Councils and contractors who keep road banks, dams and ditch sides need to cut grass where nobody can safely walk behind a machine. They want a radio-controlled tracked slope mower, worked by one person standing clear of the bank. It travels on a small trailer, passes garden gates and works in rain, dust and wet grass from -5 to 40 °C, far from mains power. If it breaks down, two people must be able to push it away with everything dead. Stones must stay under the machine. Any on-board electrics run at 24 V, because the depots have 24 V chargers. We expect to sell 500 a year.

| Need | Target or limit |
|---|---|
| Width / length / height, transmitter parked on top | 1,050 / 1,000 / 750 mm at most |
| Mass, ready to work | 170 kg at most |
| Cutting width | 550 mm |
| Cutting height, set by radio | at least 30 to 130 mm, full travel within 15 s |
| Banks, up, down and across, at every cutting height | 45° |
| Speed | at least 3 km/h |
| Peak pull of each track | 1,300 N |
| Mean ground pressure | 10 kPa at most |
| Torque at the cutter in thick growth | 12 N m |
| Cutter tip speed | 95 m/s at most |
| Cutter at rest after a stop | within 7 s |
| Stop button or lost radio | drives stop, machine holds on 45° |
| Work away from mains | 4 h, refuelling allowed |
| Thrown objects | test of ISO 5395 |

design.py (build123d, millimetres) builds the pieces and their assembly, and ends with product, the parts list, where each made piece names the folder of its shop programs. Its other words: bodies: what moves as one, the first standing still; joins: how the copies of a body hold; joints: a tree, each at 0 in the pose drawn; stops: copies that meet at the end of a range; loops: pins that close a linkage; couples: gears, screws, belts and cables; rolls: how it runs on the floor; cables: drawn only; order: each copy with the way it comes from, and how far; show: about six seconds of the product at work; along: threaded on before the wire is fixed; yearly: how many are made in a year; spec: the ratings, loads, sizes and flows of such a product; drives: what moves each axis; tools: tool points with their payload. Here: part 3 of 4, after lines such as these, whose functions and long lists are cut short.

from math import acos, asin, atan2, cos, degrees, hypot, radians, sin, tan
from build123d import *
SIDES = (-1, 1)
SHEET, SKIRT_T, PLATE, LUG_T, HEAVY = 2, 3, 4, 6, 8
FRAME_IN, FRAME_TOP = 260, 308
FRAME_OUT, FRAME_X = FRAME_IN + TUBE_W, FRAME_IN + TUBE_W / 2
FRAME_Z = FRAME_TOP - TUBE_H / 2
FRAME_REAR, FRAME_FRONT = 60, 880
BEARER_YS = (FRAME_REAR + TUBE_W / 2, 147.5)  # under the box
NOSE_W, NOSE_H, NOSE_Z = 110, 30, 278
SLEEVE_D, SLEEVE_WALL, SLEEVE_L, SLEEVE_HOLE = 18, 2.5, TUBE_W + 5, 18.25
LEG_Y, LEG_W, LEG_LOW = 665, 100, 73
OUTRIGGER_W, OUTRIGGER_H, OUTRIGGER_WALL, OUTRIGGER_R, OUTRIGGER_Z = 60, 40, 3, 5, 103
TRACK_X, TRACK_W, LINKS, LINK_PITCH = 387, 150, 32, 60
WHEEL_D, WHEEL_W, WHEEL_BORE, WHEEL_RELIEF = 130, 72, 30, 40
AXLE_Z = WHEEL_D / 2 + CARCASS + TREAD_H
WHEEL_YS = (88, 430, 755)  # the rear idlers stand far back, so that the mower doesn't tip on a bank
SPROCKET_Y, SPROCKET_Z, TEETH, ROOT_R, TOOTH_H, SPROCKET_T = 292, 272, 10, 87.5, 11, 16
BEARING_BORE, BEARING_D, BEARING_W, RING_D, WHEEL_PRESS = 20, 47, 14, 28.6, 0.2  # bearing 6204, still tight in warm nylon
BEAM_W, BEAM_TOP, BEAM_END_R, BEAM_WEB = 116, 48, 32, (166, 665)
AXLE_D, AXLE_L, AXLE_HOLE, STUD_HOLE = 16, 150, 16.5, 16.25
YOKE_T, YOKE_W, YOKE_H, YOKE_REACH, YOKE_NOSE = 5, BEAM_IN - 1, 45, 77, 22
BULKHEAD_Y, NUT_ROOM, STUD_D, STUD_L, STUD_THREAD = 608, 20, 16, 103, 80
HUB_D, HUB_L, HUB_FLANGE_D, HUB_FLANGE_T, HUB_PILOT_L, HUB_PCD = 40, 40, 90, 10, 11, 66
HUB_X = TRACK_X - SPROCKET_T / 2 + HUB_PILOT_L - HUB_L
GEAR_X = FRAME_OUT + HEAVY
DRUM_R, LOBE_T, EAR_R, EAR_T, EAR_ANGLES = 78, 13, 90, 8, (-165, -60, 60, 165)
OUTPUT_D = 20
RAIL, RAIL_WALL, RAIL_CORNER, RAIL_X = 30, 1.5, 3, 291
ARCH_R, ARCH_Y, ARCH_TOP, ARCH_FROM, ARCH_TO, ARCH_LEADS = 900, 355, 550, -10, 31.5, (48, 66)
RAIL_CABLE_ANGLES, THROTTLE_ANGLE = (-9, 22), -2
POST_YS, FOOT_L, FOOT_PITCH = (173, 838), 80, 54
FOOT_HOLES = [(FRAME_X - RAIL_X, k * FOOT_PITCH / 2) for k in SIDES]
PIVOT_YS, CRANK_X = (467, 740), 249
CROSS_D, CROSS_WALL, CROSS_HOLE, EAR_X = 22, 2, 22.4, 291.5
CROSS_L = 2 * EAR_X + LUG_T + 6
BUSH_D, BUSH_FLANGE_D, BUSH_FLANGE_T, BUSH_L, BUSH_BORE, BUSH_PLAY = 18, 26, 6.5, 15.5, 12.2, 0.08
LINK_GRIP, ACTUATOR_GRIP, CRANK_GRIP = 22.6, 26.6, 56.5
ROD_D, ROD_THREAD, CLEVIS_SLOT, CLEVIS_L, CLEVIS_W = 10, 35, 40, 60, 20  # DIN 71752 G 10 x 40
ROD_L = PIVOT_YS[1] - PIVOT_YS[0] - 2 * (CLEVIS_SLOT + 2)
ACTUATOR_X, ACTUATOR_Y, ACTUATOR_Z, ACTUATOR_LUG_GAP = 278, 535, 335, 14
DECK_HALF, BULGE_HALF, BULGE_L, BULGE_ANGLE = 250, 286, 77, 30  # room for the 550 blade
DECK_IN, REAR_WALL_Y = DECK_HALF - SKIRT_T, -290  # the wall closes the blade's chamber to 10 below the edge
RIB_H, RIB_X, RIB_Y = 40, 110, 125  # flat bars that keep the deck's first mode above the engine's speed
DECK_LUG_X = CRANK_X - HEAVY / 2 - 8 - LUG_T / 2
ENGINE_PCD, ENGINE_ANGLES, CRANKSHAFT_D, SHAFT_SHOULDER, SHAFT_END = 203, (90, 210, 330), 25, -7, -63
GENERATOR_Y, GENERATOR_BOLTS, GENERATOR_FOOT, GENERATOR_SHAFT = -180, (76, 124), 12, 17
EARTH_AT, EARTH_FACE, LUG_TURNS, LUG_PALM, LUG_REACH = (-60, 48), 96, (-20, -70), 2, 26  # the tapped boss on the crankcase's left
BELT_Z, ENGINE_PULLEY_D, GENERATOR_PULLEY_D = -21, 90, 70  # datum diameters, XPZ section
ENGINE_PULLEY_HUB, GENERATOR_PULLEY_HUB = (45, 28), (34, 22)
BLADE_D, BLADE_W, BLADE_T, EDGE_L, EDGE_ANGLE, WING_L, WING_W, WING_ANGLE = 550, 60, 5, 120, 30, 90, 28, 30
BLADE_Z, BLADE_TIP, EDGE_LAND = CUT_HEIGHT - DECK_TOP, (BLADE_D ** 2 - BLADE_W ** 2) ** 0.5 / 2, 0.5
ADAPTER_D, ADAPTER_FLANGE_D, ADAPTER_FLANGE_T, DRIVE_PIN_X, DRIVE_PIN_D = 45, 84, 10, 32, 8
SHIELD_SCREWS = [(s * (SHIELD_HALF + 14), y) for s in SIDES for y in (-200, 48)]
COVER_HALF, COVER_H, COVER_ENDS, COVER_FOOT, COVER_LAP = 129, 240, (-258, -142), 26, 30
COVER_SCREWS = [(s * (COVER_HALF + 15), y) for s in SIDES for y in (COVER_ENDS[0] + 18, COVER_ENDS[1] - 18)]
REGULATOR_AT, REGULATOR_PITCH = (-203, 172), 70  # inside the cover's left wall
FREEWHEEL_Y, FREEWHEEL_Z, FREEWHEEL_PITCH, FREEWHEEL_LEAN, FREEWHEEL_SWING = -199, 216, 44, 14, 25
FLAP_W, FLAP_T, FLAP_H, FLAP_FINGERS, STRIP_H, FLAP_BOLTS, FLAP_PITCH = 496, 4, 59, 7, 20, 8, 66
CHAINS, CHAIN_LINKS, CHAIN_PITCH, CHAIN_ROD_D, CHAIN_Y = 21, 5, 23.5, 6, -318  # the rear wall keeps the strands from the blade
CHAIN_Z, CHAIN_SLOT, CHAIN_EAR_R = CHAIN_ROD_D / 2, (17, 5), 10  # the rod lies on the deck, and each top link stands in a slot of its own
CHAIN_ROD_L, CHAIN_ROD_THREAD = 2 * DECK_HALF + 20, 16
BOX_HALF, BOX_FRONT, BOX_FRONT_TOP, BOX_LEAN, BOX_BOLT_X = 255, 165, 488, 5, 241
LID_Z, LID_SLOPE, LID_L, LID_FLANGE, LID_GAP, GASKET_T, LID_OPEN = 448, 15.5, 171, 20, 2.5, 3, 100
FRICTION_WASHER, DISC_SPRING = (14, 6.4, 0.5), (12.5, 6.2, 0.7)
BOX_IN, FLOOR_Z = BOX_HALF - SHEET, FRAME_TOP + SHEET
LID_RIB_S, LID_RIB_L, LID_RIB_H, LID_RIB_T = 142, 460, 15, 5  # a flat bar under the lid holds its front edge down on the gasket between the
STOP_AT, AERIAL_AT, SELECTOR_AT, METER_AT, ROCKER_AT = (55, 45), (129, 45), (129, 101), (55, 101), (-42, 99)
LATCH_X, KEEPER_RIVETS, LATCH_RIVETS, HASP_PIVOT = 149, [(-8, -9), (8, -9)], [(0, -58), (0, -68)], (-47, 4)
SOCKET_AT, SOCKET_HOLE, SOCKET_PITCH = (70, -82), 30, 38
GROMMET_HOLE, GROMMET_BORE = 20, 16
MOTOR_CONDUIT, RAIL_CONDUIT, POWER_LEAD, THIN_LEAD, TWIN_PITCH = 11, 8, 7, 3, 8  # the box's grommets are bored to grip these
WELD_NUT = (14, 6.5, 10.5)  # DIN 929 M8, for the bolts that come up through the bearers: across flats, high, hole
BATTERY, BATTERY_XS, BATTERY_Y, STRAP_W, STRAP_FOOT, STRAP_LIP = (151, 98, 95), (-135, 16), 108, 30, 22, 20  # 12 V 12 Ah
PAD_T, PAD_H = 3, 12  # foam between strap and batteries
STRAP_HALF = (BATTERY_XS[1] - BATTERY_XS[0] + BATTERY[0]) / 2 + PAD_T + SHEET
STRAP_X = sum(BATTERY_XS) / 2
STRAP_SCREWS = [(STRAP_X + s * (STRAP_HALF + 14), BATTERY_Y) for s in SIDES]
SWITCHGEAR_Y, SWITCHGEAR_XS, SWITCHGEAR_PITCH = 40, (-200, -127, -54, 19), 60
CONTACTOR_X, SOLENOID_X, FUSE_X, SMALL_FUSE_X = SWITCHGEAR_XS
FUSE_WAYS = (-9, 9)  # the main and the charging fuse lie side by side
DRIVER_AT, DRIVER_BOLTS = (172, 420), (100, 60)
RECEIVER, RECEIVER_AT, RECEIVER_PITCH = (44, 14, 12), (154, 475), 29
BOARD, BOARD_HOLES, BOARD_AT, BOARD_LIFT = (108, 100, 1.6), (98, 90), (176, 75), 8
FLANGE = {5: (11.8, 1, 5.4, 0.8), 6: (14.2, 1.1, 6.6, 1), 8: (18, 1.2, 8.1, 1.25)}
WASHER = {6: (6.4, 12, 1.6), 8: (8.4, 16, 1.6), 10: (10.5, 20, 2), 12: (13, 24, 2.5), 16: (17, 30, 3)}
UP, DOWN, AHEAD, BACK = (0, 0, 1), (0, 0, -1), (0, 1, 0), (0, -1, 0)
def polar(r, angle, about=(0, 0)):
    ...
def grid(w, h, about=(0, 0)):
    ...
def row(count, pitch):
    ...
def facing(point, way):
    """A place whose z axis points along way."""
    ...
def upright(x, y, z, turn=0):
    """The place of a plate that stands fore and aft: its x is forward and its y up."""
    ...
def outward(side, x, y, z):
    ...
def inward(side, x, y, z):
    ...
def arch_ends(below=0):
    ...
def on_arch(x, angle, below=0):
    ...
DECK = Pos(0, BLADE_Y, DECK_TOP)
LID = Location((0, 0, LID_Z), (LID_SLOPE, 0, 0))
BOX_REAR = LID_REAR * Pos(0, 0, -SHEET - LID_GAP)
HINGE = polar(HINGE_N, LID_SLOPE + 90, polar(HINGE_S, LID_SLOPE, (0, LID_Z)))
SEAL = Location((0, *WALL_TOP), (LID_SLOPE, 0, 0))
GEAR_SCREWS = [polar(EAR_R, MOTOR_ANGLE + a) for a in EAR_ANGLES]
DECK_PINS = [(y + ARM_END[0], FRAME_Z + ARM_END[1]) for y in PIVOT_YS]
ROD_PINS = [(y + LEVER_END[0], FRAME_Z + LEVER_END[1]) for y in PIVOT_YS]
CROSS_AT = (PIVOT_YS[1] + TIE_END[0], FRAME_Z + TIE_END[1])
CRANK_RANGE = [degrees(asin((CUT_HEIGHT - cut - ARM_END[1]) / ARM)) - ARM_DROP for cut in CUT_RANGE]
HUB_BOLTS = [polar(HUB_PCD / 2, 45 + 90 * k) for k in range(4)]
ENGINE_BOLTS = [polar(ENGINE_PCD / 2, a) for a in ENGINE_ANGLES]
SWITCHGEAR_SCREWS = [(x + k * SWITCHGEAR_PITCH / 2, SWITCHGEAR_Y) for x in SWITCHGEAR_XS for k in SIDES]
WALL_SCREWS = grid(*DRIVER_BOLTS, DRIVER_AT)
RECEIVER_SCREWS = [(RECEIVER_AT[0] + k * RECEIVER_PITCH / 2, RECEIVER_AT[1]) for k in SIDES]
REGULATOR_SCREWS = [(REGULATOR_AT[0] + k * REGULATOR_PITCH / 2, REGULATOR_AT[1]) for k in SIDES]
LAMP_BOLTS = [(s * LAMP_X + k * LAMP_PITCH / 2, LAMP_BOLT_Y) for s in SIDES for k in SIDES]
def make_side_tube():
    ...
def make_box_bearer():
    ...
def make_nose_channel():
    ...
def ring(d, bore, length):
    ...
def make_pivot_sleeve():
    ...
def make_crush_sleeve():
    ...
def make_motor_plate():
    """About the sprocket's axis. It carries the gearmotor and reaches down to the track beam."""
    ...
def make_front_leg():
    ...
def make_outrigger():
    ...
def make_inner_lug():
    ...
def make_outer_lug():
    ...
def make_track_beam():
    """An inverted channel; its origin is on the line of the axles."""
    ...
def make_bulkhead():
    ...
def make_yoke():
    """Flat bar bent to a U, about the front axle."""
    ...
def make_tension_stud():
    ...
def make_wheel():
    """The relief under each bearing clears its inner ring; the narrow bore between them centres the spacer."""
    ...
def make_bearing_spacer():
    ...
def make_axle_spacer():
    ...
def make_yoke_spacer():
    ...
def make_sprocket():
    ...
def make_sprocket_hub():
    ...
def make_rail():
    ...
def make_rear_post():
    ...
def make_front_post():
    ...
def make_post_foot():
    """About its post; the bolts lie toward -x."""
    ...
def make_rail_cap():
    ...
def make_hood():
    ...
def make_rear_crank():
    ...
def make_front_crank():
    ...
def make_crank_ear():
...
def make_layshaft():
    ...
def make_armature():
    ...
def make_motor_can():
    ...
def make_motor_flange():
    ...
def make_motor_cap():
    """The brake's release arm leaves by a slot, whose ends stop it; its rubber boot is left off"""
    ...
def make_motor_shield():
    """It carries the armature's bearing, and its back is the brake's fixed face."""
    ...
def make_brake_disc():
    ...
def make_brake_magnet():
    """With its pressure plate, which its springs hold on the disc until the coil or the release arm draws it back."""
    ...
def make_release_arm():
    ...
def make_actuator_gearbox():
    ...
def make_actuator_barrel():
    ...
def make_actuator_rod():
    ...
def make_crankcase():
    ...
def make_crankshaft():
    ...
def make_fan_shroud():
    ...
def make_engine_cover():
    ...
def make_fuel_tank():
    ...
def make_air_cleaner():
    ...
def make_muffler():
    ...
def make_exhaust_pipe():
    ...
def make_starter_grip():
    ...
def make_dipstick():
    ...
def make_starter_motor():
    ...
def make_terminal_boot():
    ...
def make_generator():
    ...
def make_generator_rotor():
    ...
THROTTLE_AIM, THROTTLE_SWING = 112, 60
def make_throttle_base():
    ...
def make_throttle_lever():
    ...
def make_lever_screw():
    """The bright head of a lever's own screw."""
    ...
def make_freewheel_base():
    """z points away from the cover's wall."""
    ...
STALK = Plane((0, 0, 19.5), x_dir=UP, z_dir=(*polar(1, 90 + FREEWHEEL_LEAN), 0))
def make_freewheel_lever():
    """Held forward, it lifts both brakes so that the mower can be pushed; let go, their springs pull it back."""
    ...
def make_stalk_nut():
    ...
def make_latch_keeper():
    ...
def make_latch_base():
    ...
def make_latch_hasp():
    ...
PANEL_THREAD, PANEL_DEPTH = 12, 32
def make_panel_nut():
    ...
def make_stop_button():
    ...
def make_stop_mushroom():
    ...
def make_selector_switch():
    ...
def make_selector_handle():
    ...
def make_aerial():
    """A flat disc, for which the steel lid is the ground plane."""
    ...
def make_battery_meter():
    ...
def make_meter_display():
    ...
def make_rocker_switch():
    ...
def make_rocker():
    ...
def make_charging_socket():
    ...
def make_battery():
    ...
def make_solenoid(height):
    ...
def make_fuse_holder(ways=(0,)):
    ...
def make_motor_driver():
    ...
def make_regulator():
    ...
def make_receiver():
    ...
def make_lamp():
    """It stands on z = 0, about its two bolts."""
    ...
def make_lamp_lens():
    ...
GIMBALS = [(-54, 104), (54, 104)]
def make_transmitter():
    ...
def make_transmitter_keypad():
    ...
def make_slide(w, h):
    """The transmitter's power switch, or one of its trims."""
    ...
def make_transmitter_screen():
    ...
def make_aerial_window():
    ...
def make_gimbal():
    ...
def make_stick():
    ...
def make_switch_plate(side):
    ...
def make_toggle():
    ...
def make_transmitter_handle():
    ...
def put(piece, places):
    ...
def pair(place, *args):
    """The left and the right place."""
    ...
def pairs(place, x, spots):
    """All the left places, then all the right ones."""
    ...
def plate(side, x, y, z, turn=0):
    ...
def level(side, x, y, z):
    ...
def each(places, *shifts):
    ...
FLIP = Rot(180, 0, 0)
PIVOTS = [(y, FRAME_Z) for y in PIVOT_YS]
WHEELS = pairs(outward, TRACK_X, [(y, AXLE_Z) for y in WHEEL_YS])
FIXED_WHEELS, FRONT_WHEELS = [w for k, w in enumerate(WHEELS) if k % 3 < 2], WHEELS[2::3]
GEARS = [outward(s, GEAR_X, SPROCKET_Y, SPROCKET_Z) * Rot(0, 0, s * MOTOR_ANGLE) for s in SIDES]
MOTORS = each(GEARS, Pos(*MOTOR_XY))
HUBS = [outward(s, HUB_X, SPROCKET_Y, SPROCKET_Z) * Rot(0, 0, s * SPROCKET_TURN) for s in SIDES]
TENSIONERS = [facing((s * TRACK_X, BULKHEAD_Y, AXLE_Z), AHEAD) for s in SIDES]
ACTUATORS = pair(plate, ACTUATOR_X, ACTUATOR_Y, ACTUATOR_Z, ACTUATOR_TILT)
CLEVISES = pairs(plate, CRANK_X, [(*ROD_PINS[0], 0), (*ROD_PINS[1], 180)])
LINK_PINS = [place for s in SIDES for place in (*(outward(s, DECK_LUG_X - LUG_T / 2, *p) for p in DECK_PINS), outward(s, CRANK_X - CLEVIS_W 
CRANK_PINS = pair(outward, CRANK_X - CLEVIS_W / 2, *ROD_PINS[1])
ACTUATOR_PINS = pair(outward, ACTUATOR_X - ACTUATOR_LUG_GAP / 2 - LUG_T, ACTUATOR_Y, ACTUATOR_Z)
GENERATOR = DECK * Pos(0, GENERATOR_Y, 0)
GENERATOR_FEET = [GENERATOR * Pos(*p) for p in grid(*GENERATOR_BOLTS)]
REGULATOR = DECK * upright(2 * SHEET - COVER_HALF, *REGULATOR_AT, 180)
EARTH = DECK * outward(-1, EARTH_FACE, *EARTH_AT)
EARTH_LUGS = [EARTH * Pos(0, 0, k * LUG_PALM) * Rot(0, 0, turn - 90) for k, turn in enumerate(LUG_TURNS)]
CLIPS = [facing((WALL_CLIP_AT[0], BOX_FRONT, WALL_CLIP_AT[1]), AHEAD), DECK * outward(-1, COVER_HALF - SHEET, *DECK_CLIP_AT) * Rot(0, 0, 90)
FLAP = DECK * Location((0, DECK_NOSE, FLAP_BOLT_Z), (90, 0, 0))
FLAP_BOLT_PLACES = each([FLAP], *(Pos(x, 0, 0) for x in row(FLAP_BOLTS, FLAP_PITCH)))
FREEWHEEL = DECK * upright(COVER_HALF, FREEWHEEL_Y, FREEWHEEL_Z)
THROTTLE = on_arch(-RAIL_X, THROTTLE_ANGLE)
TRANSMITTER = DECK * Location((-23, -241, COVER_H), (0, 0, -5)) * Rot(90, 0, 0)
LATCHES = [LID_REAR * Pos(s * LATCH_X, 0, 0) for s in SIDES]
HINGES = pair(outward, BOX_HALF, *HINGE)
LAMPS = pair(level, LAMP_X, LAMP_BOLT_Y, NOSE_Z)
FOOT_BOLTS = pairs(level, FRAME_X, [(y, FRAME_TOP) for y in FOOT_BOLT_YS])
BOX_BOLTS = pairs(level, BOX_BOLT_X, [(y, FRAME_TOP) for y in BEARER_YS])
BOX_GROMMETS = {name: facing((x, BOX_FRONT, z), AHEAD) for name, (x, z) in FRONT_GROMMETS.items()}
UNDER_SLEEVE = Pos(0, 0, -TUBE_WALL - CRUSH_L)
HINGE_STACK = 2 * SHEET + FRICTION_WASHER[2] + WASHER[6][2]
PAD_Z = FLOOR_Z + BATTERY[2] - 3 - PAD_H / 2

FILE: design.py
SIDE_PADS = [place for x, s in zip(BATTERY_XS, SIDES) for place in (
    facing((x + s * BATTERY[0] / 2, BATTERY_Y, PAD_Z), (s, 0, 0)), *(facing((x, BATTERY_Y + k * BATTERY[1] / 2, PAD_Z), (0, k, 0)) for k in SIDES))]
STANDOFFS = [Pos(*p, FRAME_TOP) for p in grid(*BOARD_HOLES, BOARD_AT)]


def on_front_wall(x, z):
    return Location((x, BOX_FRONT - SHEET, z), (90, 0, 0))


def up(z):
    return Pos(0, 0, z)


if __name__ == "__main__":
    assembly = Compound(children=[
        *put(make_side_tube(), pair(level, FRAME_X, FRAME_REAR, FRAME_Z)),  # Side tube
        *put(make_box_bearer(), [Pos(0, y, FRAME_Z) for y in BEARER_YS]),  # Box bearer
        Pos(0, FRAME_FRONT, NOSE_Z - NOSE_H) * make_nose_channel(),  # Nose channel-1
        *put(make_crush_sleeve(), each(BOX_BOLTS + FOOT_BOLTS, UNDER_SLEEVE)),  # Crush sleeve
        *put(make_pivot_sleeve(), pairs(outward, FRAME_IN, PIVOTS)),  # Pivot sleeve
        *put(make_motor_plate(), pair(plate, FRAME_OUT + HEAVY / 2, SPROCKET_Y, SPROCKET_Z)),  # Motor plate
        *put(make_front_leg(), pair(plate, FRAME_OUT + HEAVY / 2, LEG_Y, 0)),  # Front leg
        *put(make_outrigger(), pairs(outward, GEAR_X, [(SPROCKET_Y, OUTRIGGER_Z), (LEG_Y, OUTRIGGER_Z)])),  # Outrigger
        *put(make_inner_lug(), pair(plate, ACTUATOR_X - (ACTUATOR_LUG_GAP + LUG_T) / 2, ACTUATOR_Y, ACTUATOR_Z)),  # Inner lug
        *put(make_outer_lug(), pair(plate, ACTUATOR_X + (ACTUATOR_LUG_GAP + LUG_T) / 2, ACTUATOR_Y, ACTUATOR_Z)),  # Outer lug
        *put(make_tube_plug(), [facing((s * FRAME_X, y, FRAME_Z), way) for s in SIDES for y, way in ((FRAME_REAR, BACK), (FRAME_FRONT, AHEAD))]),  # Tube plug
        *put(make_track_beam(), pair(level, TRACK_X, 0, AXLE_Z)),  # Track beam
        *put(make_bulkhead(), each(TENSIONERS, FLIP, up(HEAVY + NUT_ROOM) * FLIP)),  # Bulkhead
        *put(make_yoke(), pair(level, TRACK_X, WHEEL_YS[2], AXLE_Z)),  # Yoke
        *put(make_tension_stud(), [facing((s * TRACK_X, WHEEL_YS[2] - YOKE_REACH + YOKE_T, AXLE_Z), BACK) for s in SIDES]),  # Tension stud
        *put(make_lock_nut(16), each(TENSIONERS, up(HEAVY / 2))),  # Tension nut
        *put(make_wheel(), WHEELS),  # Wheel
        *put(ring(BEARING_D, RING_D + 0.6, BEARING_W), each(WHEELS, up(-WHEEL_W / 2), up(WHEEL_W / 2 - BEARING_W))),  # Wheel bearing outer ring
        *put(ring(RING_D, BEARING_BORE, BEARING_W), each(WHEELS, up(-WHEEL_W / 2), up(WHEEL_W / 2 - BEARING_W))),  # Wheel bearing inner ring
        *put(make_bearing_spacer(), each(WHEELS, up(BEARING_W - WHEEL_W / 2))),  # Bearing spacer
        *put(make_axle_spacer(), each(FIXED_WHEELS, FLIP * up(WHEEL_W / 2), up(WHEEL_W / 2))),  # Axle spacer
        *put(make_yoke_spacer(), each(FRONT_WHEELS, FLIP * up(WHEEL_W / 2), up(WHEEL_W / 2))),  # Yoke spacer
        *put(make_washer(AXLE_D), each(WHEELS, FLIP * up(BEAM_W / 2), up(BEAM_W / 2))),  # Axle washer
        *put(make_bolt(AXLE_D, AXLE_L), each(WHEELS, up(BEAM_W / 2 + WASHER[AXLE_D][2]))),  # Axle bolt
        *put(make_lock_nut(AXLE_D), each(WHEELS, FLIP * up(BEAM_W / 2 + WASHER[AXLE_D][2]))),  # Axle nut
        *put(make_track(), pair(level, TRACK_X, 0, 0)),  # Track

        *put(make_gear_case(), GEARS),  # Gear case
        *put(make_motor_flange(), MOTORS),  # Motor flange
        *put(make_motor_can(), MOTORS),  # Motor stator
        *put(make_motor_cap(), MOTORS),  # Motor end cap
        *put(make_motor_shield(), MOTORS),  # Motor end shield
        *put(make_brake_disc(), MOTORS),  # Brake disc
        *put(make_brake_magnet(), MOTORS),  # Brake magnet
        *put(make_release_arm(), MOTORS),  # Brake release arm
        *put(make_armature(), MOTORS),  # Armature
        *put(ring(32, 12.06, 10), [p for gear, motor in zip(GEARS, MOTORS) for p in (motor * up(-88), motor * up(-11.8), gear * up(2.5))]),  # Gearmotor bearing
        *put(make_layshaft(), each(GEARS, Pos(*LAY_XY))),  # Layshaft
        *put(make_output_shaft(), each(HUBS, up(-OUTPUT_SHOULDER))),  # Output shaft
        *put(ring(BEARING_D, 25.06, BEARING_W), each(GEARS, up(33.5))),  # Output bearing
        *put(ring(35.2, 24, 7), each(GEARS, up(48))),  # Output seal
        *put(make_button_screw(), pairs(outward, GEAR_X + EAR_T, [(SPROCKET_Y + y, SPROCKET_Z + z) for y, z in GEAR_SCREWS])),  # Gearbox screw
        *put(make_key(6, 6, 32), each(HUBS, Pos(OUTPUT_D / 2 - 0.5, 0, 4))),  # Hub key
        *put(make_sprocket_hub(), HUBS),  # Sprocket hub
        *put(make_sprocket(), each(HUBS, up(TRACK_X - HUB_X))),  # Sprocket
        *put(make_flange_bolt(8, 25), each(HUBS, *(Pos(*p, TRACK_X - HUB_X + SPROCKET_T / 2) for p in HUB_BOLTS))),  # Sprocket bolt
        *put(make_washer(16), each(HUBS, up(HUB_L))),  # Hub washer
        *put(make_lock_nut(16), each(HUBS, up(HUB_L + WASHER[16][2]))),  # Hub nut

        *put(make_rear_crank(), pair(plate, CRANK_X, *PIVOTS[0])),  # Rear crank
        *put(make_front_crank(), pair(plate, CRANK_X, *PIVOTS[1])),  # Front crank
        *put(make_crank_ear(), pair(plate, EAR_X, *PIVOTS[1])),  # Crank ear
        upright(-CROSS_L / 2, *CROSS_AT) * make_cross_tube(),  # Cross tube-1
        *put(make_round_plug(), pair(outward, CROSS_L / 2, *CROSS_AT)),  # Round plug
        *put(make_pivot_bush(), pairs(inward, FRAME_IN, PIVOTS)),  # Pivot bush
        *put(make_washer(12), pairs(inward, FRAME_IN - BUSH_L, PIVOTS)),  # Pivot washer
        *put(make_bolt(12, 65), pairs(inward, FRAME_IN - BUSH_L - WASHER[12][2], PIVOTS)),  # Pivot bolt
        *put(make_lock_nut(12), pairs(outward, FRAME_IN + SLEEVE_L, PIVOTS)),  # Pivot nut
        *put(make_tie_rod(), [facing((s * CRANK_X, (ROD_PINS[0][0] + ROD_PINS[1][0]) / 2, ROD_PINS[0][1]), AHEAD) for s in SIDES]),  # Tie rod
        *put(make_clevis(), CLEVISES),  # Clevis
        *put(make_nut(10, 5), each(CLEVISES, Pos(CLEVIS_L, 0, 0) * Rot(0, 90, 0) * Rot(0, 0, 90))),  # Clevis nut
        *put(make_link_pin(), LINK_PINS),  # Link pin
        *put(make_crank_pin(), CRANK_PINS),  # Crank pin
        *put(make_actuator_pin(), ACTUATOR_PINS),  # Actuator pin
        *put(make_clip(), each(LINK_PINS, up(LINK_GRIP)) + each(CRANK_PINS, up(CRANK_GRIP)) + each(ACTUATOR_PINS, up(ACTUATOR_GRIP))),  # Pin clip
        *put(make_link_spacer(), pairs(outward, DECK_LUG_X + LUG_T / 2 + 0.5, DECK_PINS) + each(CRANK_PINS, up(CLEVIS_W + 1))),  # Link spacer
        *put(make_washer(10), each(LINK_PINS[2::3], up(CLEVIS_W + 0.3))),  # Clevis washer
        *put(make_actuator_gearbox(), ACTUATORS),  # Actuator gearbox
        *put(make_actuator_barrel(), ACTUATORS),  # Actuator barrel
        *put(make_actuator_rod(), ACTUATORS),  # Actuator rod

        DECK * make_deck_plate(),  # Deck plate-1
        DECK * make_left_skirt(),  # Left skirt-1
        DECK * make_right_skirt(),  # Right skirt-1
        DECK * Location((0, REAR_WALL_Y, 0), (90, 0, 0)) * make_rear_wall(),  # Rear wall-1
        DECK * Pos(0, RIB_Y, -PLATE - RIB_H / 2) * make_cross_rib(),  # Cross rib-1
        *put(make_long_rib(), [DECK * place for place in pair(level, RIB_X, REAR_WALL_Y, -PLATE - RIB_H / 2)]),  # Long rib
        *put(make_deck_lug(), pairs(plate, DECK_LUG_X, DECK_PINS)),  # Deck lug
        *put(make_clinch_nut(6), [DECK * Pos(*p) for p in SHIELD_SCREWS] + [DECK * facing((*p, -PLATE), DOWN) for p in COVER_SCREWS]),  # Deck nut
        DECK * make_crankcase(),  # Engine crankcase-1
        DECK * make_crankshaft(),  # Crankshaft-1
        DECK * make_fan_shroud(),  # Fan shroud-1
        DECK * make_engine_cover(),  # Engine cover-1
        DECK * make_fuel_tank(),  # Fuel tank-1
        DECK * make_air_cleaner(),  # Air cleaner-1
        DECK * make_muffler(),  # Muffler-1
        DECK * make_exhaust_pipe(),  # Exhaust pipe-1
        DECK * make_starter_grip(),  # Starter grip-1
        DECK * make_dipstick(),  # Dipstick-1
        DECK * make_starter_motor(),  # Starter motor-1
        DECK * make_terminal_boot(),  # Terminal boot-1
        *put(make_earth_lug(), EARTH_LUGS),  # Earth lug
        EARTH * up(2 * LUG_PALM) * make_flange_bolt(8, 16),  # Earth bolt-1
        *put(make_flange_bolt(8, 20), [DECK * facing((*p, -PLATE), DOWN) for p in ENGINE_BOLTS]),  # Engine bolt
        GENERATOR * make_generator(),  # Generator stator-1
        GENERATOR * make_generator_rotor(),  # Generator rotor-1
        *put(make_carriage_bolt(), each(GENERATOR_FEET, FLIP * up(PLATE))),  # Generator bolt
        *put(make_washer(8), each(GENERATOR_FEET, up(GENERATOR_FOOT))),  # Generator washer
        *put(make_lock_nut(8), each(GENERATOR_FEET, up(GENERATOR_FOOT + WASHER[8][2]))),  # Generator nut
        DECK * Pos(CRANKSHAFT_D / 2 - 0.5, 0, SHAFT_END + 3) * make_key(8, 7, 50),  # Crankshaft key-1
        DECK * up(SHAFT_SHOULDER) * make_engine_pulley(),  # Engine pulley-1
        GENERATOR * Pos(GENERATOR_SHAFT / 2 - 0.5, 0, SHAFT_SHOULDER - GENERATOR_PULLEY_HUB[1] + 3) * make_key(5, 5, 16),  # Generator key-1
        GENERATOR * up(SHAFT_SHOULDER) * make_generator_pulley(),  # Generator pulley-1
        GENERATOR * up(SHAFT_SHOULDER - GENERATOR_PULLEY_HUB[1]) * FLIP * ring(22, 6.6, 2),  # Pulley washer-1
        GENERATOR * up(SHAFT_SHOULDER - GENERATOR_PULLEY_HUB[1] - 2) * FLIP * make_flange_bolt(6, 16),  # Pulley bolt-1

        DECK * up(BELT_Z) * make_v_belt(),  # V-belt-1
        DECK * up(-PLATE) * make_belt_shield(),  # Belt shield-1
        *put(make_flange_bolt(6, 12), [DECK * facing((*p, -PLATE - SHEET), DOWN) for p in SHIELD_SCREWS]),  # Shield screw
        DECK * up(BLADE_Z + BLADE_T) * make_blade_adapter(),  # Blade adapter-1
        *put(rod(DRIVE_PIN_D + 0.05, 16), [DECK * Pos(0, s * DRIVE_PIN_X, BLADE_Z + BLADE_T + ADAPTER_FLANGE_T - 8) for s in SIDES]),  # Drive pin
        DECK * up(BLADE_Z) * make_blade(),  # Blade-1
        DECK * up(BLADE_Z) * FLIP * ring(44, 10, 4),  # Blade washer-1
        DECK * up(BLADE_Z - 4) * FLIP * make_bolt(9.525, 38, 10),  # Blade bolt-1
        FLAP * up(-FLAP_T) * make_front_flap(),  # Front flap-1
        FLAP * up(-FLAP_T - SKIRT_T) * make_clamp_strip(),  # Clamp strip-1
        *put(make_bolt(6, 20), each(FLAP_BOLT_PLACES, FLIP * up(FLAP_T + SKIRT_T))),  # Flap bolt
        *put(make_lock_nut(6), each(FLAP_BOLT_PLACES, up(PLATE))),  # Flap nut
        DECK * upright(0, CHAIN_Y, CHAIN_Z) * make_chain_rod(),  # Chain rod-1
        *put(make_chain(), [DECK * Pos(x, CHAIN_Y, CHAIN_Z) for x in row(CHAINS, CHAIN_PITCH)]),  # Chain
        *put(make_lock_nut(6), [DECK * place for place in pair(outward, DECK_HALF, CHAIN_Y, CHAIN_Z)]),  # Chain rod nut
        DECK * make_generator_cover(),  # Generator cover-1
        DECK * make_cover_wall(),  # Cover wall-1
        *put(make_flange_bolt(6, 12), [DECK * Pos(*p, SHEET) for p in COVER_SCREWS]),  # Cover screw
        REGULATOR * make_regulator(),  # Regulator-1
        *put(make_flange_bolt(5, 10), [DECK * outward(-1, COVER_HALF - SHEET, *p) for p in REGULATOR_SCREWS]),  # Regulator screw
        *put(make_clinch_stud(), each(CLIPS, up(-SHEET))),  # Clip stud
        *put(make_loom_clip(), CLIPS),  # Loom clip
        *put(make_lock_nut(5), each(CLIPS, up(SHEET))),  # Clip nut
        FREEWHEEL * make_freewheel_base(),  # Freewheel lever base-1
        FREEWHEEL * make_freewheel_lever(),  # Freewheel lever-1
        FREEWHEEL * STALK.location * up(88) * Rot(0, 0, 30) * make_stalk_nut(),  # Freewheel lever nut-1
        FREEWHEEL * facing((-29.9, 55, 20), (-1, 0, 0)) * make_lever_screw(),  # Freewheel lever screw-1
        *put(make_flange_bolt(6, 10), [FREEWHEEL * Pos(k * FREEWHEEL_PITCH / 2, 0, -SHEET) * FLIP for k in SIDES]),  # Freewheel screw

        make_box_tub(),  # Box tub-1
        *put(make_box_side(), pair(plate, BOX_HALF - SHEET / 2, 0, 0)),  # Box side
        SEAL * make_seal_frame(),  # Seal frame-1
        *put(make_bolt(8, 65), each(BOX_BOLTS, UNDER_SLEEVE * FLIP)),  # Box bolt
        *put(make_weld_nut(), each(BOX_BOLTS, up(SHEET) * Rot(0, 0, 90))),  # Box nut
        *put(make_grommet(GROMMET_BORE), [on_arch(s * RAIL_X, a, RAIL + 0.2) * FLIP for s in SIDES for a in RAIL_CABLE_ANGLES]),  # Grommet
        *put(make_grommet(MOTOR_CONDUIT), [BOX_GROMMETS["left motor"], BOX_GROMMETS["right motor"]]),  # Motor grommet
        *put(make_grommet(RAIL_CONDUIT), [BOX_GROMMETS["left rail"], BOX_GROMMETS["right rail"]]),  # Conduit grommet
        BOX_GROMMETS["starter"] * make_grommet(POWER_LEAD, POWER_LEAD),  # Starter grommet-1
        BOX_GROMMETS["charge"] * make_grommet(POWER_LEAD, THIN_LEAD),  # Charge grommet-1
        SEAL * make_lid_gasket(),  # Lid gasket-1
        *put(make_battery(), [Pos(x, BATTERY_Y, FLOOR_Z) for x in BATTERY_XS]),  # Battery
        Pos(STRAP_X, BATTERY_Y, FLOOR_Z) * make_battery_strap(),  # Battery strap-1
        Pos(STRAP_X, BATTERY_Y, FLOOR_Z + BATTERY[2]) * make_pad(2 * STRAP_HALF - 20),  # Battery pad-1
        *put(make_pad(PAD_H), each(SIDE_PADS, Rot(0, 0, 90))),  # Side pad
        Pos(CONTACTOR_X, SWITCHGEAR_Y, FLOOR_Z) * make_solenoid(62),  # Contactor-1
        Pos(SOLENOID_X, SWITCHGEAR_Y, FLOOR_Z) * make_solenoid(50),  # Starter solenoid-1
        Pos(FUSE_X, SWITCHGEAR_Y, FLOOR_Z) * make_fuse_holder(FUSE_WAYS),  # Main fuse-1
        Pos(SMALL_FUSE_X, SWITCHGEAR_Y, FLOOR_Z) * make_fuse_holder(),  # Small fuse-1
        *put(make_clinch_nut(5), [facing((*p, FRAME_TOP), DOWN) for p in STRAP_SCREWS + SWITCHGEAR_SCREWS]),  # Floor nut
        *put(make_flange_bolt(5, 10), [Pos(*p, FLOOR_Z + SHEET) for p in STRAP_SCREWS + SWITCHGEAR_SCREWS]),  # Floor screw
        on_front_wall(*DRIVER_AT) * make_motor_driver(),  # Motor driver-1
        on_front_wall(*RECEIVER_AT) * make_receiver(),  # Receiver-1
        *put(make_pan_screw(4, 30), [on_front_wall(*p) * up(RECEIVER[2]) for p in RECEIVER_SCREWS]),  # Receiver screw
        *put(make_lock_nut(4), [facing((x, BOX_FRONT, z), AHEAD) for x, z in RECEIVER_SCREWS]),  # Receiver nut
        *put(make_flange_bolt(5, 10), [facing((x, BOX_FRONT, z), AHEAD) for x, z in WALL_SCREWS]),  # Wall screw
        *put(ring(4.2, 3, BOARD_LIFT), STANDOFFS),  # Standoff
        Pos(*BOARD_AT, FRAME_TOP + BOARD_LIFT) * make_control_board(),  # Control board-1
        *put(make_pan_screw(3, 6), each(STANDOFFS, up(BOARD_LIFT + BOARD[2]))),  # Board screw
        BOX_REAR * Pos(*SOCKET_AT) * make_charging_socket(),  # Charging socket-1
        *put(make_pan_screw(3, 10), [BOX_REAR * Pos(*p, 3) for p in grid(SOCKET_PITCH, SOCKET_PITCH, SOCKET_AT)]),  # Socket screw
        *put(make_lock_nut(3), [BOX_REAR * Pos(*p, -SHEET) * FLIP for p in grid(SOCKET_PITCH, SOCKET_PITCH, SOCKET_AT)]),  # Socket nut
        LID * make_lid(),  # Lid-1
        LID * Pos(0, LID_RIB_S, -SHEET - LID_RIB_H / 2) * make_lid_rib(),  # Lid rib-1
        *put(make_pan_screw(6, 16), each(HINGES, FLIP * up(HINGE_STACK + 2 * DISC_SPRING[2]))),  # Hinge bolt
        *put(ring(*FRICTION_WASHER), each(HINGES, FLIP * up(SHEET))),  # Hinge friction washer
        *put(make_washer(6), each(HINGES, FLIP * up(HINGE_STACK - WASHER[6][2]))),  # Hinge washer
        *put(ring(*DISC_SPRING), each(HINGES, FLIP * up(HINGE_STACK), FLIP * up(HINGE_STACK + DISC_SPRING[2]))),  # Hinge spring washer
        *put(make_lock_nut(6), HINGES),  # Hinge nut
        *put(make_latch_keeper(), LATCHES),  # Latch keeper
        *put(make_latch_base(), LATCHES),  # Latch base
        *put(make_latch_hasp(), LATCHES),  # Latch hasp
        *put(make_rivet(), each(LATCHES, *(Pos(*p, 1) for p in KEEPER_RIVETS))),  # Keeper rivet
        *put(make_rivet(), each(LATCHES, *(Pos(*p, -2 * SHEET - LID_GAP) * FLIP for p in LATCH_RIVETS))),  # Latch rivet
        LID * Pos(*STOP_AT) * make_stop_button(),  # Stop button-1
        LID * Pos(*STOP_AT) * make_stop_mushroom(),  # Stop mushroom-1
        LID * Pos(*STOP_AT) * ring(60, 22.3, 0.5),  # Stop legend plate-1
        LID * Pos(*SELECTOR_AT) * make_selector_switch(),  # Main switch-1
        LID * Pos(*SELECTOR_AT) * make_selector_handle(),  # Main switch handle-1
        LID * Pos(*AERIAL_AT) * make_aerial(),  # Aerial-1
        *put(make_panel_nut(), [LID * Pos(*p, -SHEET) * FLIP for p in (STOP_AT, SELECTOR_AT, AERIAL_AT)]),  # Panel nut
        LID * Pos(*METER_AT) * make_battery_meter(),  # Battery meter-1
        LID * Pos(*METER_AT) * make_meter_display(),  # Meter display-1
        LID * Pos(*ROCKER_AT) * make_rocker_switch(),  # Lamp switch-1
        LID * Pos(*ROCKER_AT) * make_rocker(),  # Lamp switch rocker-1

        *put(make_rail(), pair(level, RAIL_X, 0, 0)),  # Rail
        *put(make_rear_post(), pair(level, RAIL_X, POST_YS[0], FRAME_TOP + HEAVY)),  # Rear post
        *put(make_front_post(), pair(level, RAIL_X, POST_YS[1], FRAME_TOP + HEAVY)),  # Front post
        *put(make_post_foot(), [Location((s * RAIL_X, y, FRAME_TOP), (0, 0, 90 - 90 * s)) for s in SIDES for y in POST_YS]),  # Post foot
        *put(make_rail_cap(), [facing((s * RAIL_X, *end), (0, *polar(1, a))) for s in SIDES for end, a in zip(arch_ends(RAIL / 2), (180 - ARCH_FROM, -ARCH_TO))]),  # Rail cap
        make_hood(),  # Hood-1
        *put(make_bolt(8, 60), each(FOOT_BOLTS, UNDER_SLEEVE * FLIP)),  # Foot bolt
        *put(make_lamp(), LAMPS),  # Lamp
        *put(make_lamp_lens(), LAMPS),  # Lamp lens
        *put(make_bolt(6, 16), [facing((*p, NOSE_Z - SKIRT_T), DOWN) for p in LAMP_BOLTS]),  # Lamp bolt
        *put(make_lock_nut(6), [Pos(*p, NOSE_Z + 3) for p in LAMP_BOLTS]),  # Lamp nut
        THROTTLE * make_throttle_base(),  # Throttle base-1
        THROTTLE * make_throttle_lever(),  # Throttle lever-1
        THROTTLE * up(39) * make_lever_screw(),  # Throttle screw-1
        THROTTLE * outward(-1, RAIL / 2 + 3, 0, -RAIL / 2) * make_bolt(6, 45),  # Throttle bolt-1
        THROTTLE * outward(1, RAIL / 2 + 3, 0, -RAIL / 2) * make_lock_nut(6),  # Throttle nut-1

        TRANSMITTER * make_transmitter(),  # Transmitter-1
        TRANSMITTER * make_transmitter_keypad(),  # Transmitter keypad-1
        TRANSMITTER * make_transmitter_screen(),  # Transmitter screen-1
        TRANSMITTER * Pos(0, 77, 3) * make_slide(18, 11),  # Power slide-1
        *put(make_slide(12, 5), [TRANSMITTER * p for s in SIDES for p in (Pos(s * 16, 89, 3) * Rot(0, 0, 90), Pos(s * 39, 66, 0))]),  # Trim slide
        TRANSMITTER * make_aerial_window(),  # Aerial window-1
        TRANSMITTER * make_switch_plate(-1),  # Left switch plate-1
        TRANSMITTER * make_switch_plate(1),  # Right switch plate-1
        *put(make_gimbal(), [TRANSMITTER * Pos(*p) for p in GIMBALS]),  # Gimbal
        *put(make_stick(), [TRANSMITTER * Pos(*p) for p in GIMBALS]),  # Stick
        *put(make_toggle(), [TRANSMITTER * p for s in SIDES for p in (Pos(s * 59, 151, 0.8), Pos(s * 78, 168 + 11 * 13 / 43, -22) * Rot(0, 0, -s * degrees(atan2(13, 43))) * Rot(-90, 0, 0))]),  # Toggle
        TRANSMITTER * make_transmitter_handle(),  # Transmitter handle-1
    ])


# ---------------------------------------------------------------- Product

def one(name, *numbers):
    return [f"{name}-{k}" for k in numbers or (1,)]


def some(name, count, lot=0):
    """The copies of one lot, where each lot (a side, a wheel) has count of them."""
    return one(name, *range(lot * count + 1, (lot + 1) * count + 1))


def lot(k, *names):
    """Lot k of several pieces; a piece with more than one copy a lot is (name, count)."""
    return [copy for name in names for copy in some(*((name, 1) if isinstance(name, str) else name), k)]


def made(finish, material, *names, **more):
    return {name: {"folder": name.lower().replace(" ", "_"), "material": material, "finish": finish, **more} for name in names}


def standard(size, *names):
    return {name: {"bought": size} for name in names}


def unit(title, parts):
    """The parts of one bought unit: name: (finish, material, grams) and, if it has any, its threads."""
    return {name: {"bought": title, "finish": p[0], "material": p[1], "grams": p[2], **({"threads": p[3]} if p[3:] else {})} for name, p in parts.items()}


def thread(d, pitch, start, end, male=False):
    return {"male": male, "d": d, "pitch": pitch, "from": list(start), "to": list(end)}


def tapped(d, pitch, places, z0, z1):
    return [thread(d, pitch, (*p, z0), (*p, z1)) for p in places]


def flange_bolts(d, length, grams, *names):
    return unit(f"serrated flange bolt DIN 6921 M{d} x {length}, 8.8", {name: (ZINC, BOLT_STEEL, grams, [thread(d, FLANGE[d][3], (0, 0, 0), (0, 0, -length), True)]) for name in names})


def at(place, *point):
    return [round(v, 3) for v in (place * Pos(*point or (0, 0, 0))).position]


def way(place, *direction):
    return [round(b - a, 5) for a, b in zip(place.position, (place * Pos(*direction)).position)]


def hinge(name, on, point, axis, **more):
    return {"name": name, "type": "hinge", "on": on, "moves": name, "at": list(point), "axis": list(axis), **more}


def step(copies, direction=None, travel=40, **more):
    copies = [copies] if isinstance(copies, str) else copies
    return {"put": copies, **({"from": list(direction), "travel": travel} if direction else {}), **more}


def group(name, steps):
    return {"group": name, "steps": steps}


BLACK, PLASTIC, ZINC, YELLOW_ZINC = "#17171a paint", "#202124 plastic", "zinc steel", "#c9a24a paint"
STEEL, DC01, FREE_CUTTING, BOLT_STEEL, ALUMINIUM = "mild steel S235", "steel DC01", "free-cutting steel 11SMnPb30", "bolt steel 23MnB4", "aluminium A380"
GEARMOTOR = "brushed DC motor 24 V 600 W 3000 rpm with spur gearbox 32.7:1 and spring-applied brake 3.2 N m, 24 V 18 W, with hand release"
ENGINE = "four-stroke petrol engine 224 cc 3.9 kW, 14 N m peak, vertical shaft, with 24 V starter motor"
SIDE_NAMES, WHEEL_NAMES = ("left", "right"), ("rear idler", "roller", "front idler")
ROLL_AXIS, X_AXIS = (-1, 0, 0), (1, 0, 0)
PANEL_BARREL = [thread(22, 1, (0, 0, -PANEL_THREAD), (0, 0, 0), True)]

pieces = {
    **made(BLACK, STEEL, "Side tube", "Box bearer", "Nose channel", "Pivot sleeve", "Outrigger", "Inner lug", "Outer lug", "Track beam", "Bulkhead",
           "Rear crank", "Front crank", "Crank ear", "Cross tube", "Left skirt", "Right skirt", "Deck lug", "Rail", "Rear post", "Front post", "Rail cap", "Sprocket", "Deck plate",
           "Rear wall", "Cross rib", "Long rib", "Crush sleeve", "Lid rib"),
    **made(BLACK, STEEL, "Post foot", threads=tapped(8, 1.25, FOOT_HOLES, 0, HEAVY)),
    **made(BLACK, "steel S355", "Front leg"),
    **made(BLACK, "steel S355", "Motor plate", threads=tapped(8, 1.25, GEAR_SCREWS, -HEAVY / 2, HEAVY / 2)),
    **made(BLACK, DC01, "Hood", "Belt shield", "Generator cover", "Cover wall", "Box tub", "Box side", "Seal frame", "Lid", "Battery strap"),
    **made(ZINC, STEEL, "Yoke", "Clamp strip"),
    **made(ZINC, STEEL, "Tension stud", threads=[thread(STUD_D, 2, (0, 0, STUD_L), (0, 0, STUD_L - STUD_THREAD), True)]),
    **made(ZINC, STEEL, "Tie rod", threads=[thread(ROD_D, 1.5, (0, 0, s * ROD_L / 2), (0, 0, s * (ROD_L / 2 - ROD_THREAD)), True) for s in SIDES]),
    **made(ZINC, STEEL, "Chain rod", threads=[thread(CHAIN_ROD_D, 1, (0, 0, s * CHAIN_ROD_L / 2), (0, 0, s * (CHAIN_ROD_L / 2 - CHAIN_ROD_THREAD)), True) for s in SIDES]),
    **made(ZINC, STEEL, "Bearing spacer", "Link spacer"),
    **made(ZINC, FREE_CUTTING, "Link pin", "Actuator pin", "Crank pin", "Axle spacer", "Yoke spacer"),
    **made(ZINC, "steel C45", "Engine pulley", "Generator pulley", "Blade adapter"),
    **made(ZINC, "steel C45", "Sprocket hub", threads=tapped(8, 1.25, HUB_BOLTS, HUB_L - HUB_PILOT_L - HUB_FLANGE_T, HUB_L - HUB_PILOT_L)),
    **made("phosphor bronze", "phosphor bronze", "Pivot bush"),
    **made("#e6e2d2 plastic", "PA6", "Wheel"),
    **made(BLACK, "alloy steel 42CrMo4", "Blade"),
    **made("black rubber", "rubber NR", "Front flap"),
    **made("green", "FR4", "Control board"),

    **unit("sealed ball bearing 6204 2RS", {"Wheel bearing outer ring": ("steel", "bearing steel 100Cr6", 72), "Wheel bearing inner ring": ("steel", "bearing steel 100Cr6", 34)}),
    **flange_bolts(5, 10, 4.5, "Floor screw", "Wall screw", "Regulator screw"), **flange_bolts(6, 10, 7.5, "Freewheel screw"), **flange_bolts(6, 12, 8, "Shield screw", "Cover screw"),
    **flange_bolts(6, 16, 9, "Pulley bolt"), **flange_bolts(8, 16, 17, "Earth bolt"), **flange_bolts(8, 20, 19, "Engine bolt"), **flange_bolts(8, 25, 21, "Sprocket bolt"),
    **standard("ISO4017 M6x16", "Lamp bolt"), **standard("ISO4017 M6x20", "Flap bolt"), **standard("ISO4017 M6x45", "Throttle bolt"),
    **standard("ISO4017 M12x65", "Pivot bolt"), **standard("ISO7045 M3x10", "Socket screw"), **standard("ISO7045 M4x30", "Receiver screw"), **standard("ISO7045 M6x16", "Hinge bolt"),
    **standard("ISO4017 M8x65", "Box bolt"), **standard("ISO4017 M8x60", "Foot bolt"),  # these and the next two go in with threadlocker
    **standard("ISO7380 M8x16", "Gearbox screw"), **standard("ISO7045 M3x6", "Board screw"),
    **standard("CLINCH M5", "Floor nut"), **standard("CLINCH M6", "Deck nut"), **standard("STUD M5x12", "Clip stud"), **standard("STANDOFF M3x8", "Standoff"),
    **standard("ISO10511 M3", "Socket nut"), **standard("ISO10511 M4", "Receiver nut"), **standard("ISO7040 M5", "Clip nut"),
    **standard("ISO7040 M6", "Flap nut", "Chain rod nut", "Lamp nut", "Throttle nut", "Hinge nut"), **standard("ISO7040 M8", "Generator nut"),
    **standard("ISO7040 M12", "Pivot nut"), **standard("ISO7040 M16", "Hub nut", "Tension nut", "Axle nut"),
    **standard("ISO4035 M10", "Clevis nut"),
    **standard("ISO7089 M6", "Hinge washer"), **standard("ISO7089 M8", "Generator washer"),
    **standard("ISO7089 M10", "Clevis washer"), **standard("ISO7089 M12", "Pivot washer"), **standard("ISO7089 M16", "Hub washer", "Axle washer"),
    **standard("DIN6799 8", "Pin clip"), **standard("RIVET 3x3", "Keeper rivet", "Latch rivet"),
    **unit("grooved pin ISO 8740 8 x 16", {"Drive pin": ("steel", FREE_CUTTING, 6)}),
    **unit("hexagon bolt ISO 4014 M16 x 150, 8.8", {"Axle bolt": (ZINC, BOLT_STEEL, 270, [thread(AXLE_D, 2, (0, 0, 44 - AXLE_L), (0, 0, -AXLE_L), True)])}),
    **unit("hexagon weld nut DIN 929 M8", {"Box nut": (BLACK, STEEL, 6, tapped(8, 1.25, [(0, 0)], -0.8, WELD_NUT[1]))}),
    **unit("crimp lug DIN 46235, M8", {"Earth lug": ("copper", "copper", 9)}),
    **unit("cup square bolt ISO 8678 M8 x 30, 8.8", {"Generator bolt": (ZINC, BOLT_STEEL, 18, [thread(8, 1.25, (0, 0, -8), (0, 0, -30), True)])}),
    **unit("disc spring DIN 2093 A 12.5, 660 N", {"Hinge spring washer": ("steel", "spring steel", 0.5)}),  # two nested; drawn flat
    **unit("fibre friction washer 14 x 6.4 x 0.5", {"Hinge friction washer": ("#5a3a2a plastic", "bakelite", 0.1)}),
    **unit("rubber-lined P-clip DIN 3016, 16 x 15", {"Loom clip": (ZINC, STEEL, 9)}),
    **unit("blade bolt 3/8-24 x 1.5 in, grade 8", {"Blade bolt": (ZINC, BOLT_STEEL, 32, [thread(9.525, 1.058, (0, 0, 0), (0, 0, -38), True)])}),
    **unit("blade spring washer 44 x 10 x 4", {"Blade washer": (ZINC, "spring steel", 45)}),
    **unit("large washer ISO 7094 M6", {"Pulley washer": (ZINC, STEEL, 5.5)}),
    **unit("parallel key DIN 6885 B 6 x 6 x 32", {"Hub key": ("steel", "steel C45", 9)}),
    **unit("parallel key DIN 6885 B 8 x 7 x 50", {"Crankshaft key": ("steel", "steel C45", 22)}),
    **unit("parallel key DIN 6885 B 5 x 5 x 16", {"Generator key": ("steel", "steel C45", 3)}),
    **unit("clevis DIN 71752 G 10 x 40", {"Clevis": (YELLOW_ZINC, FREE_CUTTING, 110, [thread(ROD_D, 1.5, (CLEVIS_L, 0, 0), (CLEVIS_SLOT, 0, 0))])}),
    **unit("chain DIN 5685 A 4 mm, five links", {"Chain": (ZINC, STEEL, 28)}),
    **unit("ribbed tube plug 50 x 25", {"Tube plug": (PLASTIC, "LDPE", 6)}),  # its ribs are drawn as a plain wall
    **unit("ribbed tube plug 22 round", {"Round plug": ("black rubber", "TPE", 2)}),
    **unit("cable grommet for a 20 mm hole", {"Grommet": ("black rubber", "rubber EPDM", 2)}),
    **unit("sealing grommet for a 20 mm hole, bore 11", {"Motor grommet": ("black rubber", "rubber EPDM", 2)}),
    **unit("sealing grommet for a 20 mm hole, bore 8", {"Conduit grommet": ("black rubber", "rubber EPDM", 2)}),
    **unit("sealing grommet for a 20 mm hole, bores 7 and 7", {"Starter grommet": ("black rubber", "rubber EPDM", 2)}),
    **unit("sealing grommet for a 20 mm hole, bores 7 and 3", {"Charge grommet": ("black rubber", "rubber EPDM", 2)}),
    **unit("self-adhesive closed-cell EPDM foam tape 6 x 5, 35 kPa at 25%", {"Lid gasket": ("black rubber", "foam", 6)}),  # all round, squeezed to 3; two drains in the floor let dew out
    **unit("self-adhesive EPDM foam tape 30 x 4", {"Battery pad": ("black rubber", "foam", 5)}),  # squeezed to 3
    **unit("self-adhesive EPDM foam pad 30 x 12 x 4", {"Side pad": ("black rubber", "foam", 0.2)}),
    **unit("rubber track 150 x 60 x 32, with steel cords and drive links", {"Track": ("#343032 rubber", "rubber NR", 10130)}),
    **unit("cogged V-belt XPZ 612, 9.7 x 8", {"V-belt": ("black rubber", "rubber CR", 40)}),
    **unit(GEARMOTOR, {
        "Gear case": ("#2a2a2d paint", ALUMINIUM, 1350), "Motor flange": ("aluminium", ALUMINIUM, 135), "Motor stator": ("#232326 paint", STEEL, 1300),
        "Motor end cap": ("aluminium", ALUMINIUM, 220), "Armature": ("copper", "electrical steel M400-50A", 1350), "Gearmotor bearing": ("steel", "bearing steel 100Cr6", 37),
        "Motor end shield": ("steel", STEEL, 190), "Brake disc": ("#5a3a2a plastic", "bakelite", 12), "Brake magnet": ("steel", STEEL, 360), "Brake release arm": (ZINC, STEEL, 28),
        "Layshaft": ("steel", "case-hardening steel 16MnCr5", 230), "Output bearing": ("steel", "bearing steel 100Cr6", 90), "Output seal": ("black rubber", "rubber NBR", 6),
        "Output shaft": ("steel", "case-hardening steel 16MnCr5", 1200, [thread(16, 2, (0, 0, OUTPUT_SHOULDER + HUB_L + 25), (0, 0, OUTPUT_SHOULDER + HUB_L - 1), True)])}),
    **unit("linear actuator 24 V 50 W, 1500 N, 50 mm stroke, self-locking, with limit switches", {
        "Actuator gearbox": ("#8f8c86 paint", ALUMINIUM, 250), "Actuator barrel": ("aluminium", "aluminium 6063-T6", 600), "Actuator rod": ("stainless steel", "stainless steel 304", 150)}),
    **unit(ENGINE, {
        "Engine crankcase": ("aluminium", ALUMINIUM, 6200, tapped(8, 1.25, ENGINE_BOLTS, 0, 20) + [thread(8, 1.25, (-EARTH_FACE, *EARTH_AT), (16 - EARTH_FACE, *EARTH_AT))]),
        "Crankshaft": ("steel", "ductile iron", 3900, tapped(9.525, 1.058, [(0, 0)], SHAFT_END, SHAFT_END + 28)),
        "Fan shroud": ("#2b2c30 plastic", "PA6-GF30", 650), "Engine cover": ("#4b4e57 plastic", "PA6-GF30", 550), "Fuel tank": ("#303136 plastic", "HDPE", 500),
        "Air cleaner": ("#262629 plastic", "PP", 400), "Muffler": ("#3c3d40 paint", DC01, 850), "Exhaust pipe": ("#8a7550 paint", "stainless steel 304", 65),
        "Starter grip": (PLASTIC, "PA6", 30), "Dipstick": ("#6a6e76 plastic", "PA6", 20), "Starter motor": ("#232326 paint", STEEL, 800), "Terminal boot": ("#b02020 rubber", "PVC", 4)}),
    **unit("permanent-magnet generator 28 V 1 kW", {
        "Generator stator": ("aluminium", ALUMINIUM, 3400),
        "Generator rotor": ("steel", "steel C45", 1700, tapped(6, 1, [(0, 0)], SHAFT_SHOULDER - GENERATOR_PULLEY_HUB[1] + 1, SHAFT_SHOULDER - GENERATOR_PULLEY_HUB[1] + 18))}),
    **unit("throttle control lever with friction disc and Bowden cable", {"Throttle base": (PLASTIC, "PA6-GF30", 70), "Throttle lever": ("#d0202c plastic", "PA6", 25), "Throttle screw": (ZINC, BOLT_STEEL, 1)}),
    **unit("brake release lever, spring return, with two Bowden cables", {
        "Freewheel lever base": ("#55575c paint", STEEL, 200, tapped(6, 1, [(k * FREEWHEEL_PITCH / 2, 0) for k in SIDES], 0, 9)), "Freewheel lever": ("#2c2d31 plastic", "PA6-GF30", 210),
        "Freewheel lever nut": (ZINC, STEEL, 11), "Freewheel lever screw": (ZINC, BOLT_STEEL, 1)}),
    **unit("toggle latch 90 mm with keeper", {name: ("stainless steel", "stainless steel 304", g) for name, g in (("Latch keeper", 6), ("Latch base", 22), ("Latch hasp", 10))}),
    **unit("sealed lead-acid battery 12 V 12 Ah, M5 terminals", {"Battery": (PLASTIC, "ABS", 3700)}),
    **unit("DC contactor 24 V coil, 150 A", {"Contactor": (PLASTIC, "bakelite", 300)}),
    **unit("starter solenoid 24 V coil, 150 A", {"Starter solenoid": (YELLOW_ZINC, STEEL, 220)}),
    **unit("MIDI fuses 150 A and 50 A in a two-way holder with a common bar", {"Main fuse": (PLASTIC, "PA6-GF30 V0", 90)}),
    **unit("blade fuse 15 A in its stud holder", {"Small fuse": (PLASTIC, "PA6-GF30 V0", 45)}),
    **unit("dual H-bridge motor driver 24 V, 2 x 40 A, 2 x 70 A peak", {"Motor driver": ("aluminium", "aluminium 6063-T6", 380, tapped(5, 0.8, grid(*DRIVER_BOLTS), 0, 10))}),
    **unit("rectifier-regulator 28 V 40 A, with switching input", {"Regulator": ("aluminium", ALUMINIUM, 260, tapped(5, 0.8, [(k * REGULATOR_PITCH / 2, 0) for k in SIDES], 0, 10))}),
    **unit("radio receiver 2.4 GHz, 7 channels, 5 V", {"Receiver": (PLASTIC, "ABS", 12)}),
    **unit("charging socket 24 V 10 A with flap", {"Charging socket": (PLASTIC, "PA6 V0", 25)}),
    **unit("emergency stop button 22 mm, twist release, 1 NC 1 NO, 10 A", {
        "Stop button": ("#e8c820 plastic", "PA6 V0", 45, PANEL_BARREL), "Stop mushroom": ("#d0202c plastic", "PC", 12), "Stop legend plate": ("#e8d820 plastic", "PVC", 2)}),
    **unit("selector switch 22 mm, two positions, 10 A", {"Main switch": ("chrome", "PA6 V0", 55, PANEL_BARREL), "Main switch handle": (PLASTIC, "PA6", 5)}),
    **unit("flat disc aerial 2.4 GHz for a 22 mm hole", {"Aerial": ("#b4b4ae plastic", "ASA", 12, PANEL_BARREL)}),
    **unit("panel nut M22 x 1", {"Panel nut": ("chrome", "brass C360", 5, tapped(22, 1, [(0, 0)], 0, 4))}),
    **unit("battery meter 8 to 70 V", {"Battery meter": ("#3a3a3e plastic", "ABS", 18), "Meter display": ("#18d070 plastic", "glass", 3)}),
    **unit("rocker switch 16 A", {"Lamp switch": (PLASTIC, "PA6 V0", 8), "Lamp switch rocker": ("#d8382c plastic", "PC", 2)}),
    **unit("LED work lamp 24 V 18 W", {"Lamp": (BLACK, ALUMINIUM, 230), "Lamp lens": ("#e8ecf0 plastic", "PC", 25)}),
    **unit("radio transmitter 2.4 GHz, two sticks, 7 channels", {
        "Transmitter": ("#bdb8ac plastic", "ABS", 480), "Transmitter keypad": (PLASTIC, "ABS", 6), "Transmitter screen": ("#1c2020 plastic", "acrylic", 8),
        "Aerial window": ("#3c3a38 plastic", "ABS", 0.4), "Left switch plate": ("#4a4036 plastic", "ABS", 1), "Right switch plate": ("#4a4036 plastic", "ABS", 1), "Gimbal": ("#3c3a38 plastic", "acetal (POM)", 25),
        "Stick": ("#d08a28 paint", "aluminium 6061-T6", 2), "Toggle": ("chrome", "brass C360", 4), "Transmitter handle": ("chrome", STEEL, 18),
        "Power slide": (PLASTIC, "ABS", 0.5), "Trim slide": (PLASTIC, "ABS", 0.2)}),
}

ENGINE_PARTS = lot(0, "Engine crankcase", "Fan shroud", "Engine cover", "Fuel tank", "Air cleaner", "Muffler", "Exhaust pipe", "Starter grip", "Dipstick", "Starter motor", "Terminal boot")
TRANSMITTER_PARTS = lot(0, "Transmitter", "Transmitter keypad", "Transmitter screen", "Aerial window", "Left switch plate", "Right switch plate", ("Gimbal", 2), ("Stick", 2), ("Toggle", 4), "Transmitter handle",
                        "Power slide", ("Trim slide", 4))
PANEL_UNITS = [lot(0, "Stop button", "Stop mushroom", "Stop legend plate"), lot(0, "Main switch", "Main switch handle"), lot(0, "Aerial"),
               lot(0, "Battery meter", "Meter display"), lot(0, "Lamp switch", "Lamp switch rocker")]
DECK_PIN_NUMBERS = (1, 2, 4, 5)
FREEWHEEL_PARTS = lot(0, "Freewheel lever", "Freewheel lever nut", "Freewheel lever screw")
BOX_GROMMET_PARTS = lot(0, ("Motor grommet", 2), ("Conduit grommet", 2), "Starter grommet", "Charge grommet")

# The chains swing on their rod and the tracks and the V-belt run round their wheels, but each is fixed to a body here
# The panel's switches and the transmitter's sticks move inside their bought units and have no joints here
bodies = {
    "frame": one("Side tube", 1, 2),
    "front crank": lot(0, ("Front crank", 2), ("Crank ear", 2), "Cross tube", ("Round plug", 2), ("Crank pin", 2)) + one("Pin clip", 7, 8) + one("Link spacer", 5, 6),
    "deck": ENGINE_PARTS + TRANSMITTER_PARTS + one("Link pin", *DECK_PIN_NUMBERS) + one("Pin clip", *DECK_PIN_NUMBERS) + lot(1, "Clip stud", "Loom clip", "Clip nut") + lot(
        0, "Deck plate", "Left skirt", "Right skirt", ("Deck lug", 4), ("Link spacer", 4), ("Engine bolt", 3), "Generator stator", ("Generator washer", 4), ("Generator bolt", 4),
        ("Generator nut", 4), ("Deck nut", 8), "Regulator", ("Regulator screw", 2), "V-belt", "Belt shield", ("Shield screw", 4), "Front flap", "Clamp strip", ("Flap bolt", FLAP_BOLTS),
        ("Flap nut", FLAP_BOLTS), "Chain rod", ("Chain", CHAINS), ("Chain rod nut", 2), "Generator cover", "Cover wall", ("Cover screw", 4), "Freewheel lever base", ("Freewheel screw", 2),
        "Rear wall", "Cross rib", ("Long rib", 2), ("Earth lug", 2), "Earth bolt"),
    "blade": lot(0, "Crankshaft", "Crankshaft key", "Engine pulley", "Blade adapter", ("Drive pin", 2), "Blade", "Blade washer", "Blade bolt"),
    "generator": lot(0, "Generator rotor", "Generator key", "Generator pulley", "Pulley washer", "Pulley bolt"),
    "lid": lot(0, "Lid", "Lid rib", ("Latch keeper", 2), ("Keeper rivet", 4), ("Panel nut", 3)) + sum(PANEL_UNITS, []),
    "throttle": one("Throttle lever"),
    "freewheel": FREEWHEEL_PARTS,
}
joints = [
    hinge("front crank", "frame", (0, *PIVOTS[1]), X_AXIS, range=sorted(round(a, 1) for a in CRANK_RANGE)),
    hinge("deck", "front crank", (0, *DECK_PINS[1]), X_AXIS),
    hinge("blade", "deck", at(DECK), DOWN),
    hinge("generator", "deck", at(GENERATOR), DOWN),
    hinge("lid", "frame", (0, *HINGE), ROLL_AXIS, range=[0, LID_OPEN], after={"left latch": 90, "right latch": 90}, holds_by=["Hinge friction washer-1", "Lid-1"]),
    # This lever pulls the engine's throttle, which lies inside a bought unit and has no joint here
    hinge("throttle", "frame", at(THROTTLE), way(THROTTLE, *UP), range=[0, THROTTLE_SWING], holds_by=["Throttle base-1", "Throttle lever-1"]),
    hinge("freewheel", "deck", at(FREEWHEEL), ROLL_AXIS, range=[0, FREEWHEEL_SWING], holds_by="hand"),
]
stops = [{"joint": "lid", "at": LID_OPEN, "between": ["Lid-1", "Box tub-1"]}]
loops = []
couples = [{"follows": "generator", "drive": "blade", "between": ["Generator pulley-1", "Engine pulley-1"], "belt": "V-belt-1"}]
drives = [{"joint": "blade", "by": ["Engine crankcase-1", "Crankshaft-1"], "rated": 13, "peak": 14, "speed": 2800 * 6}]
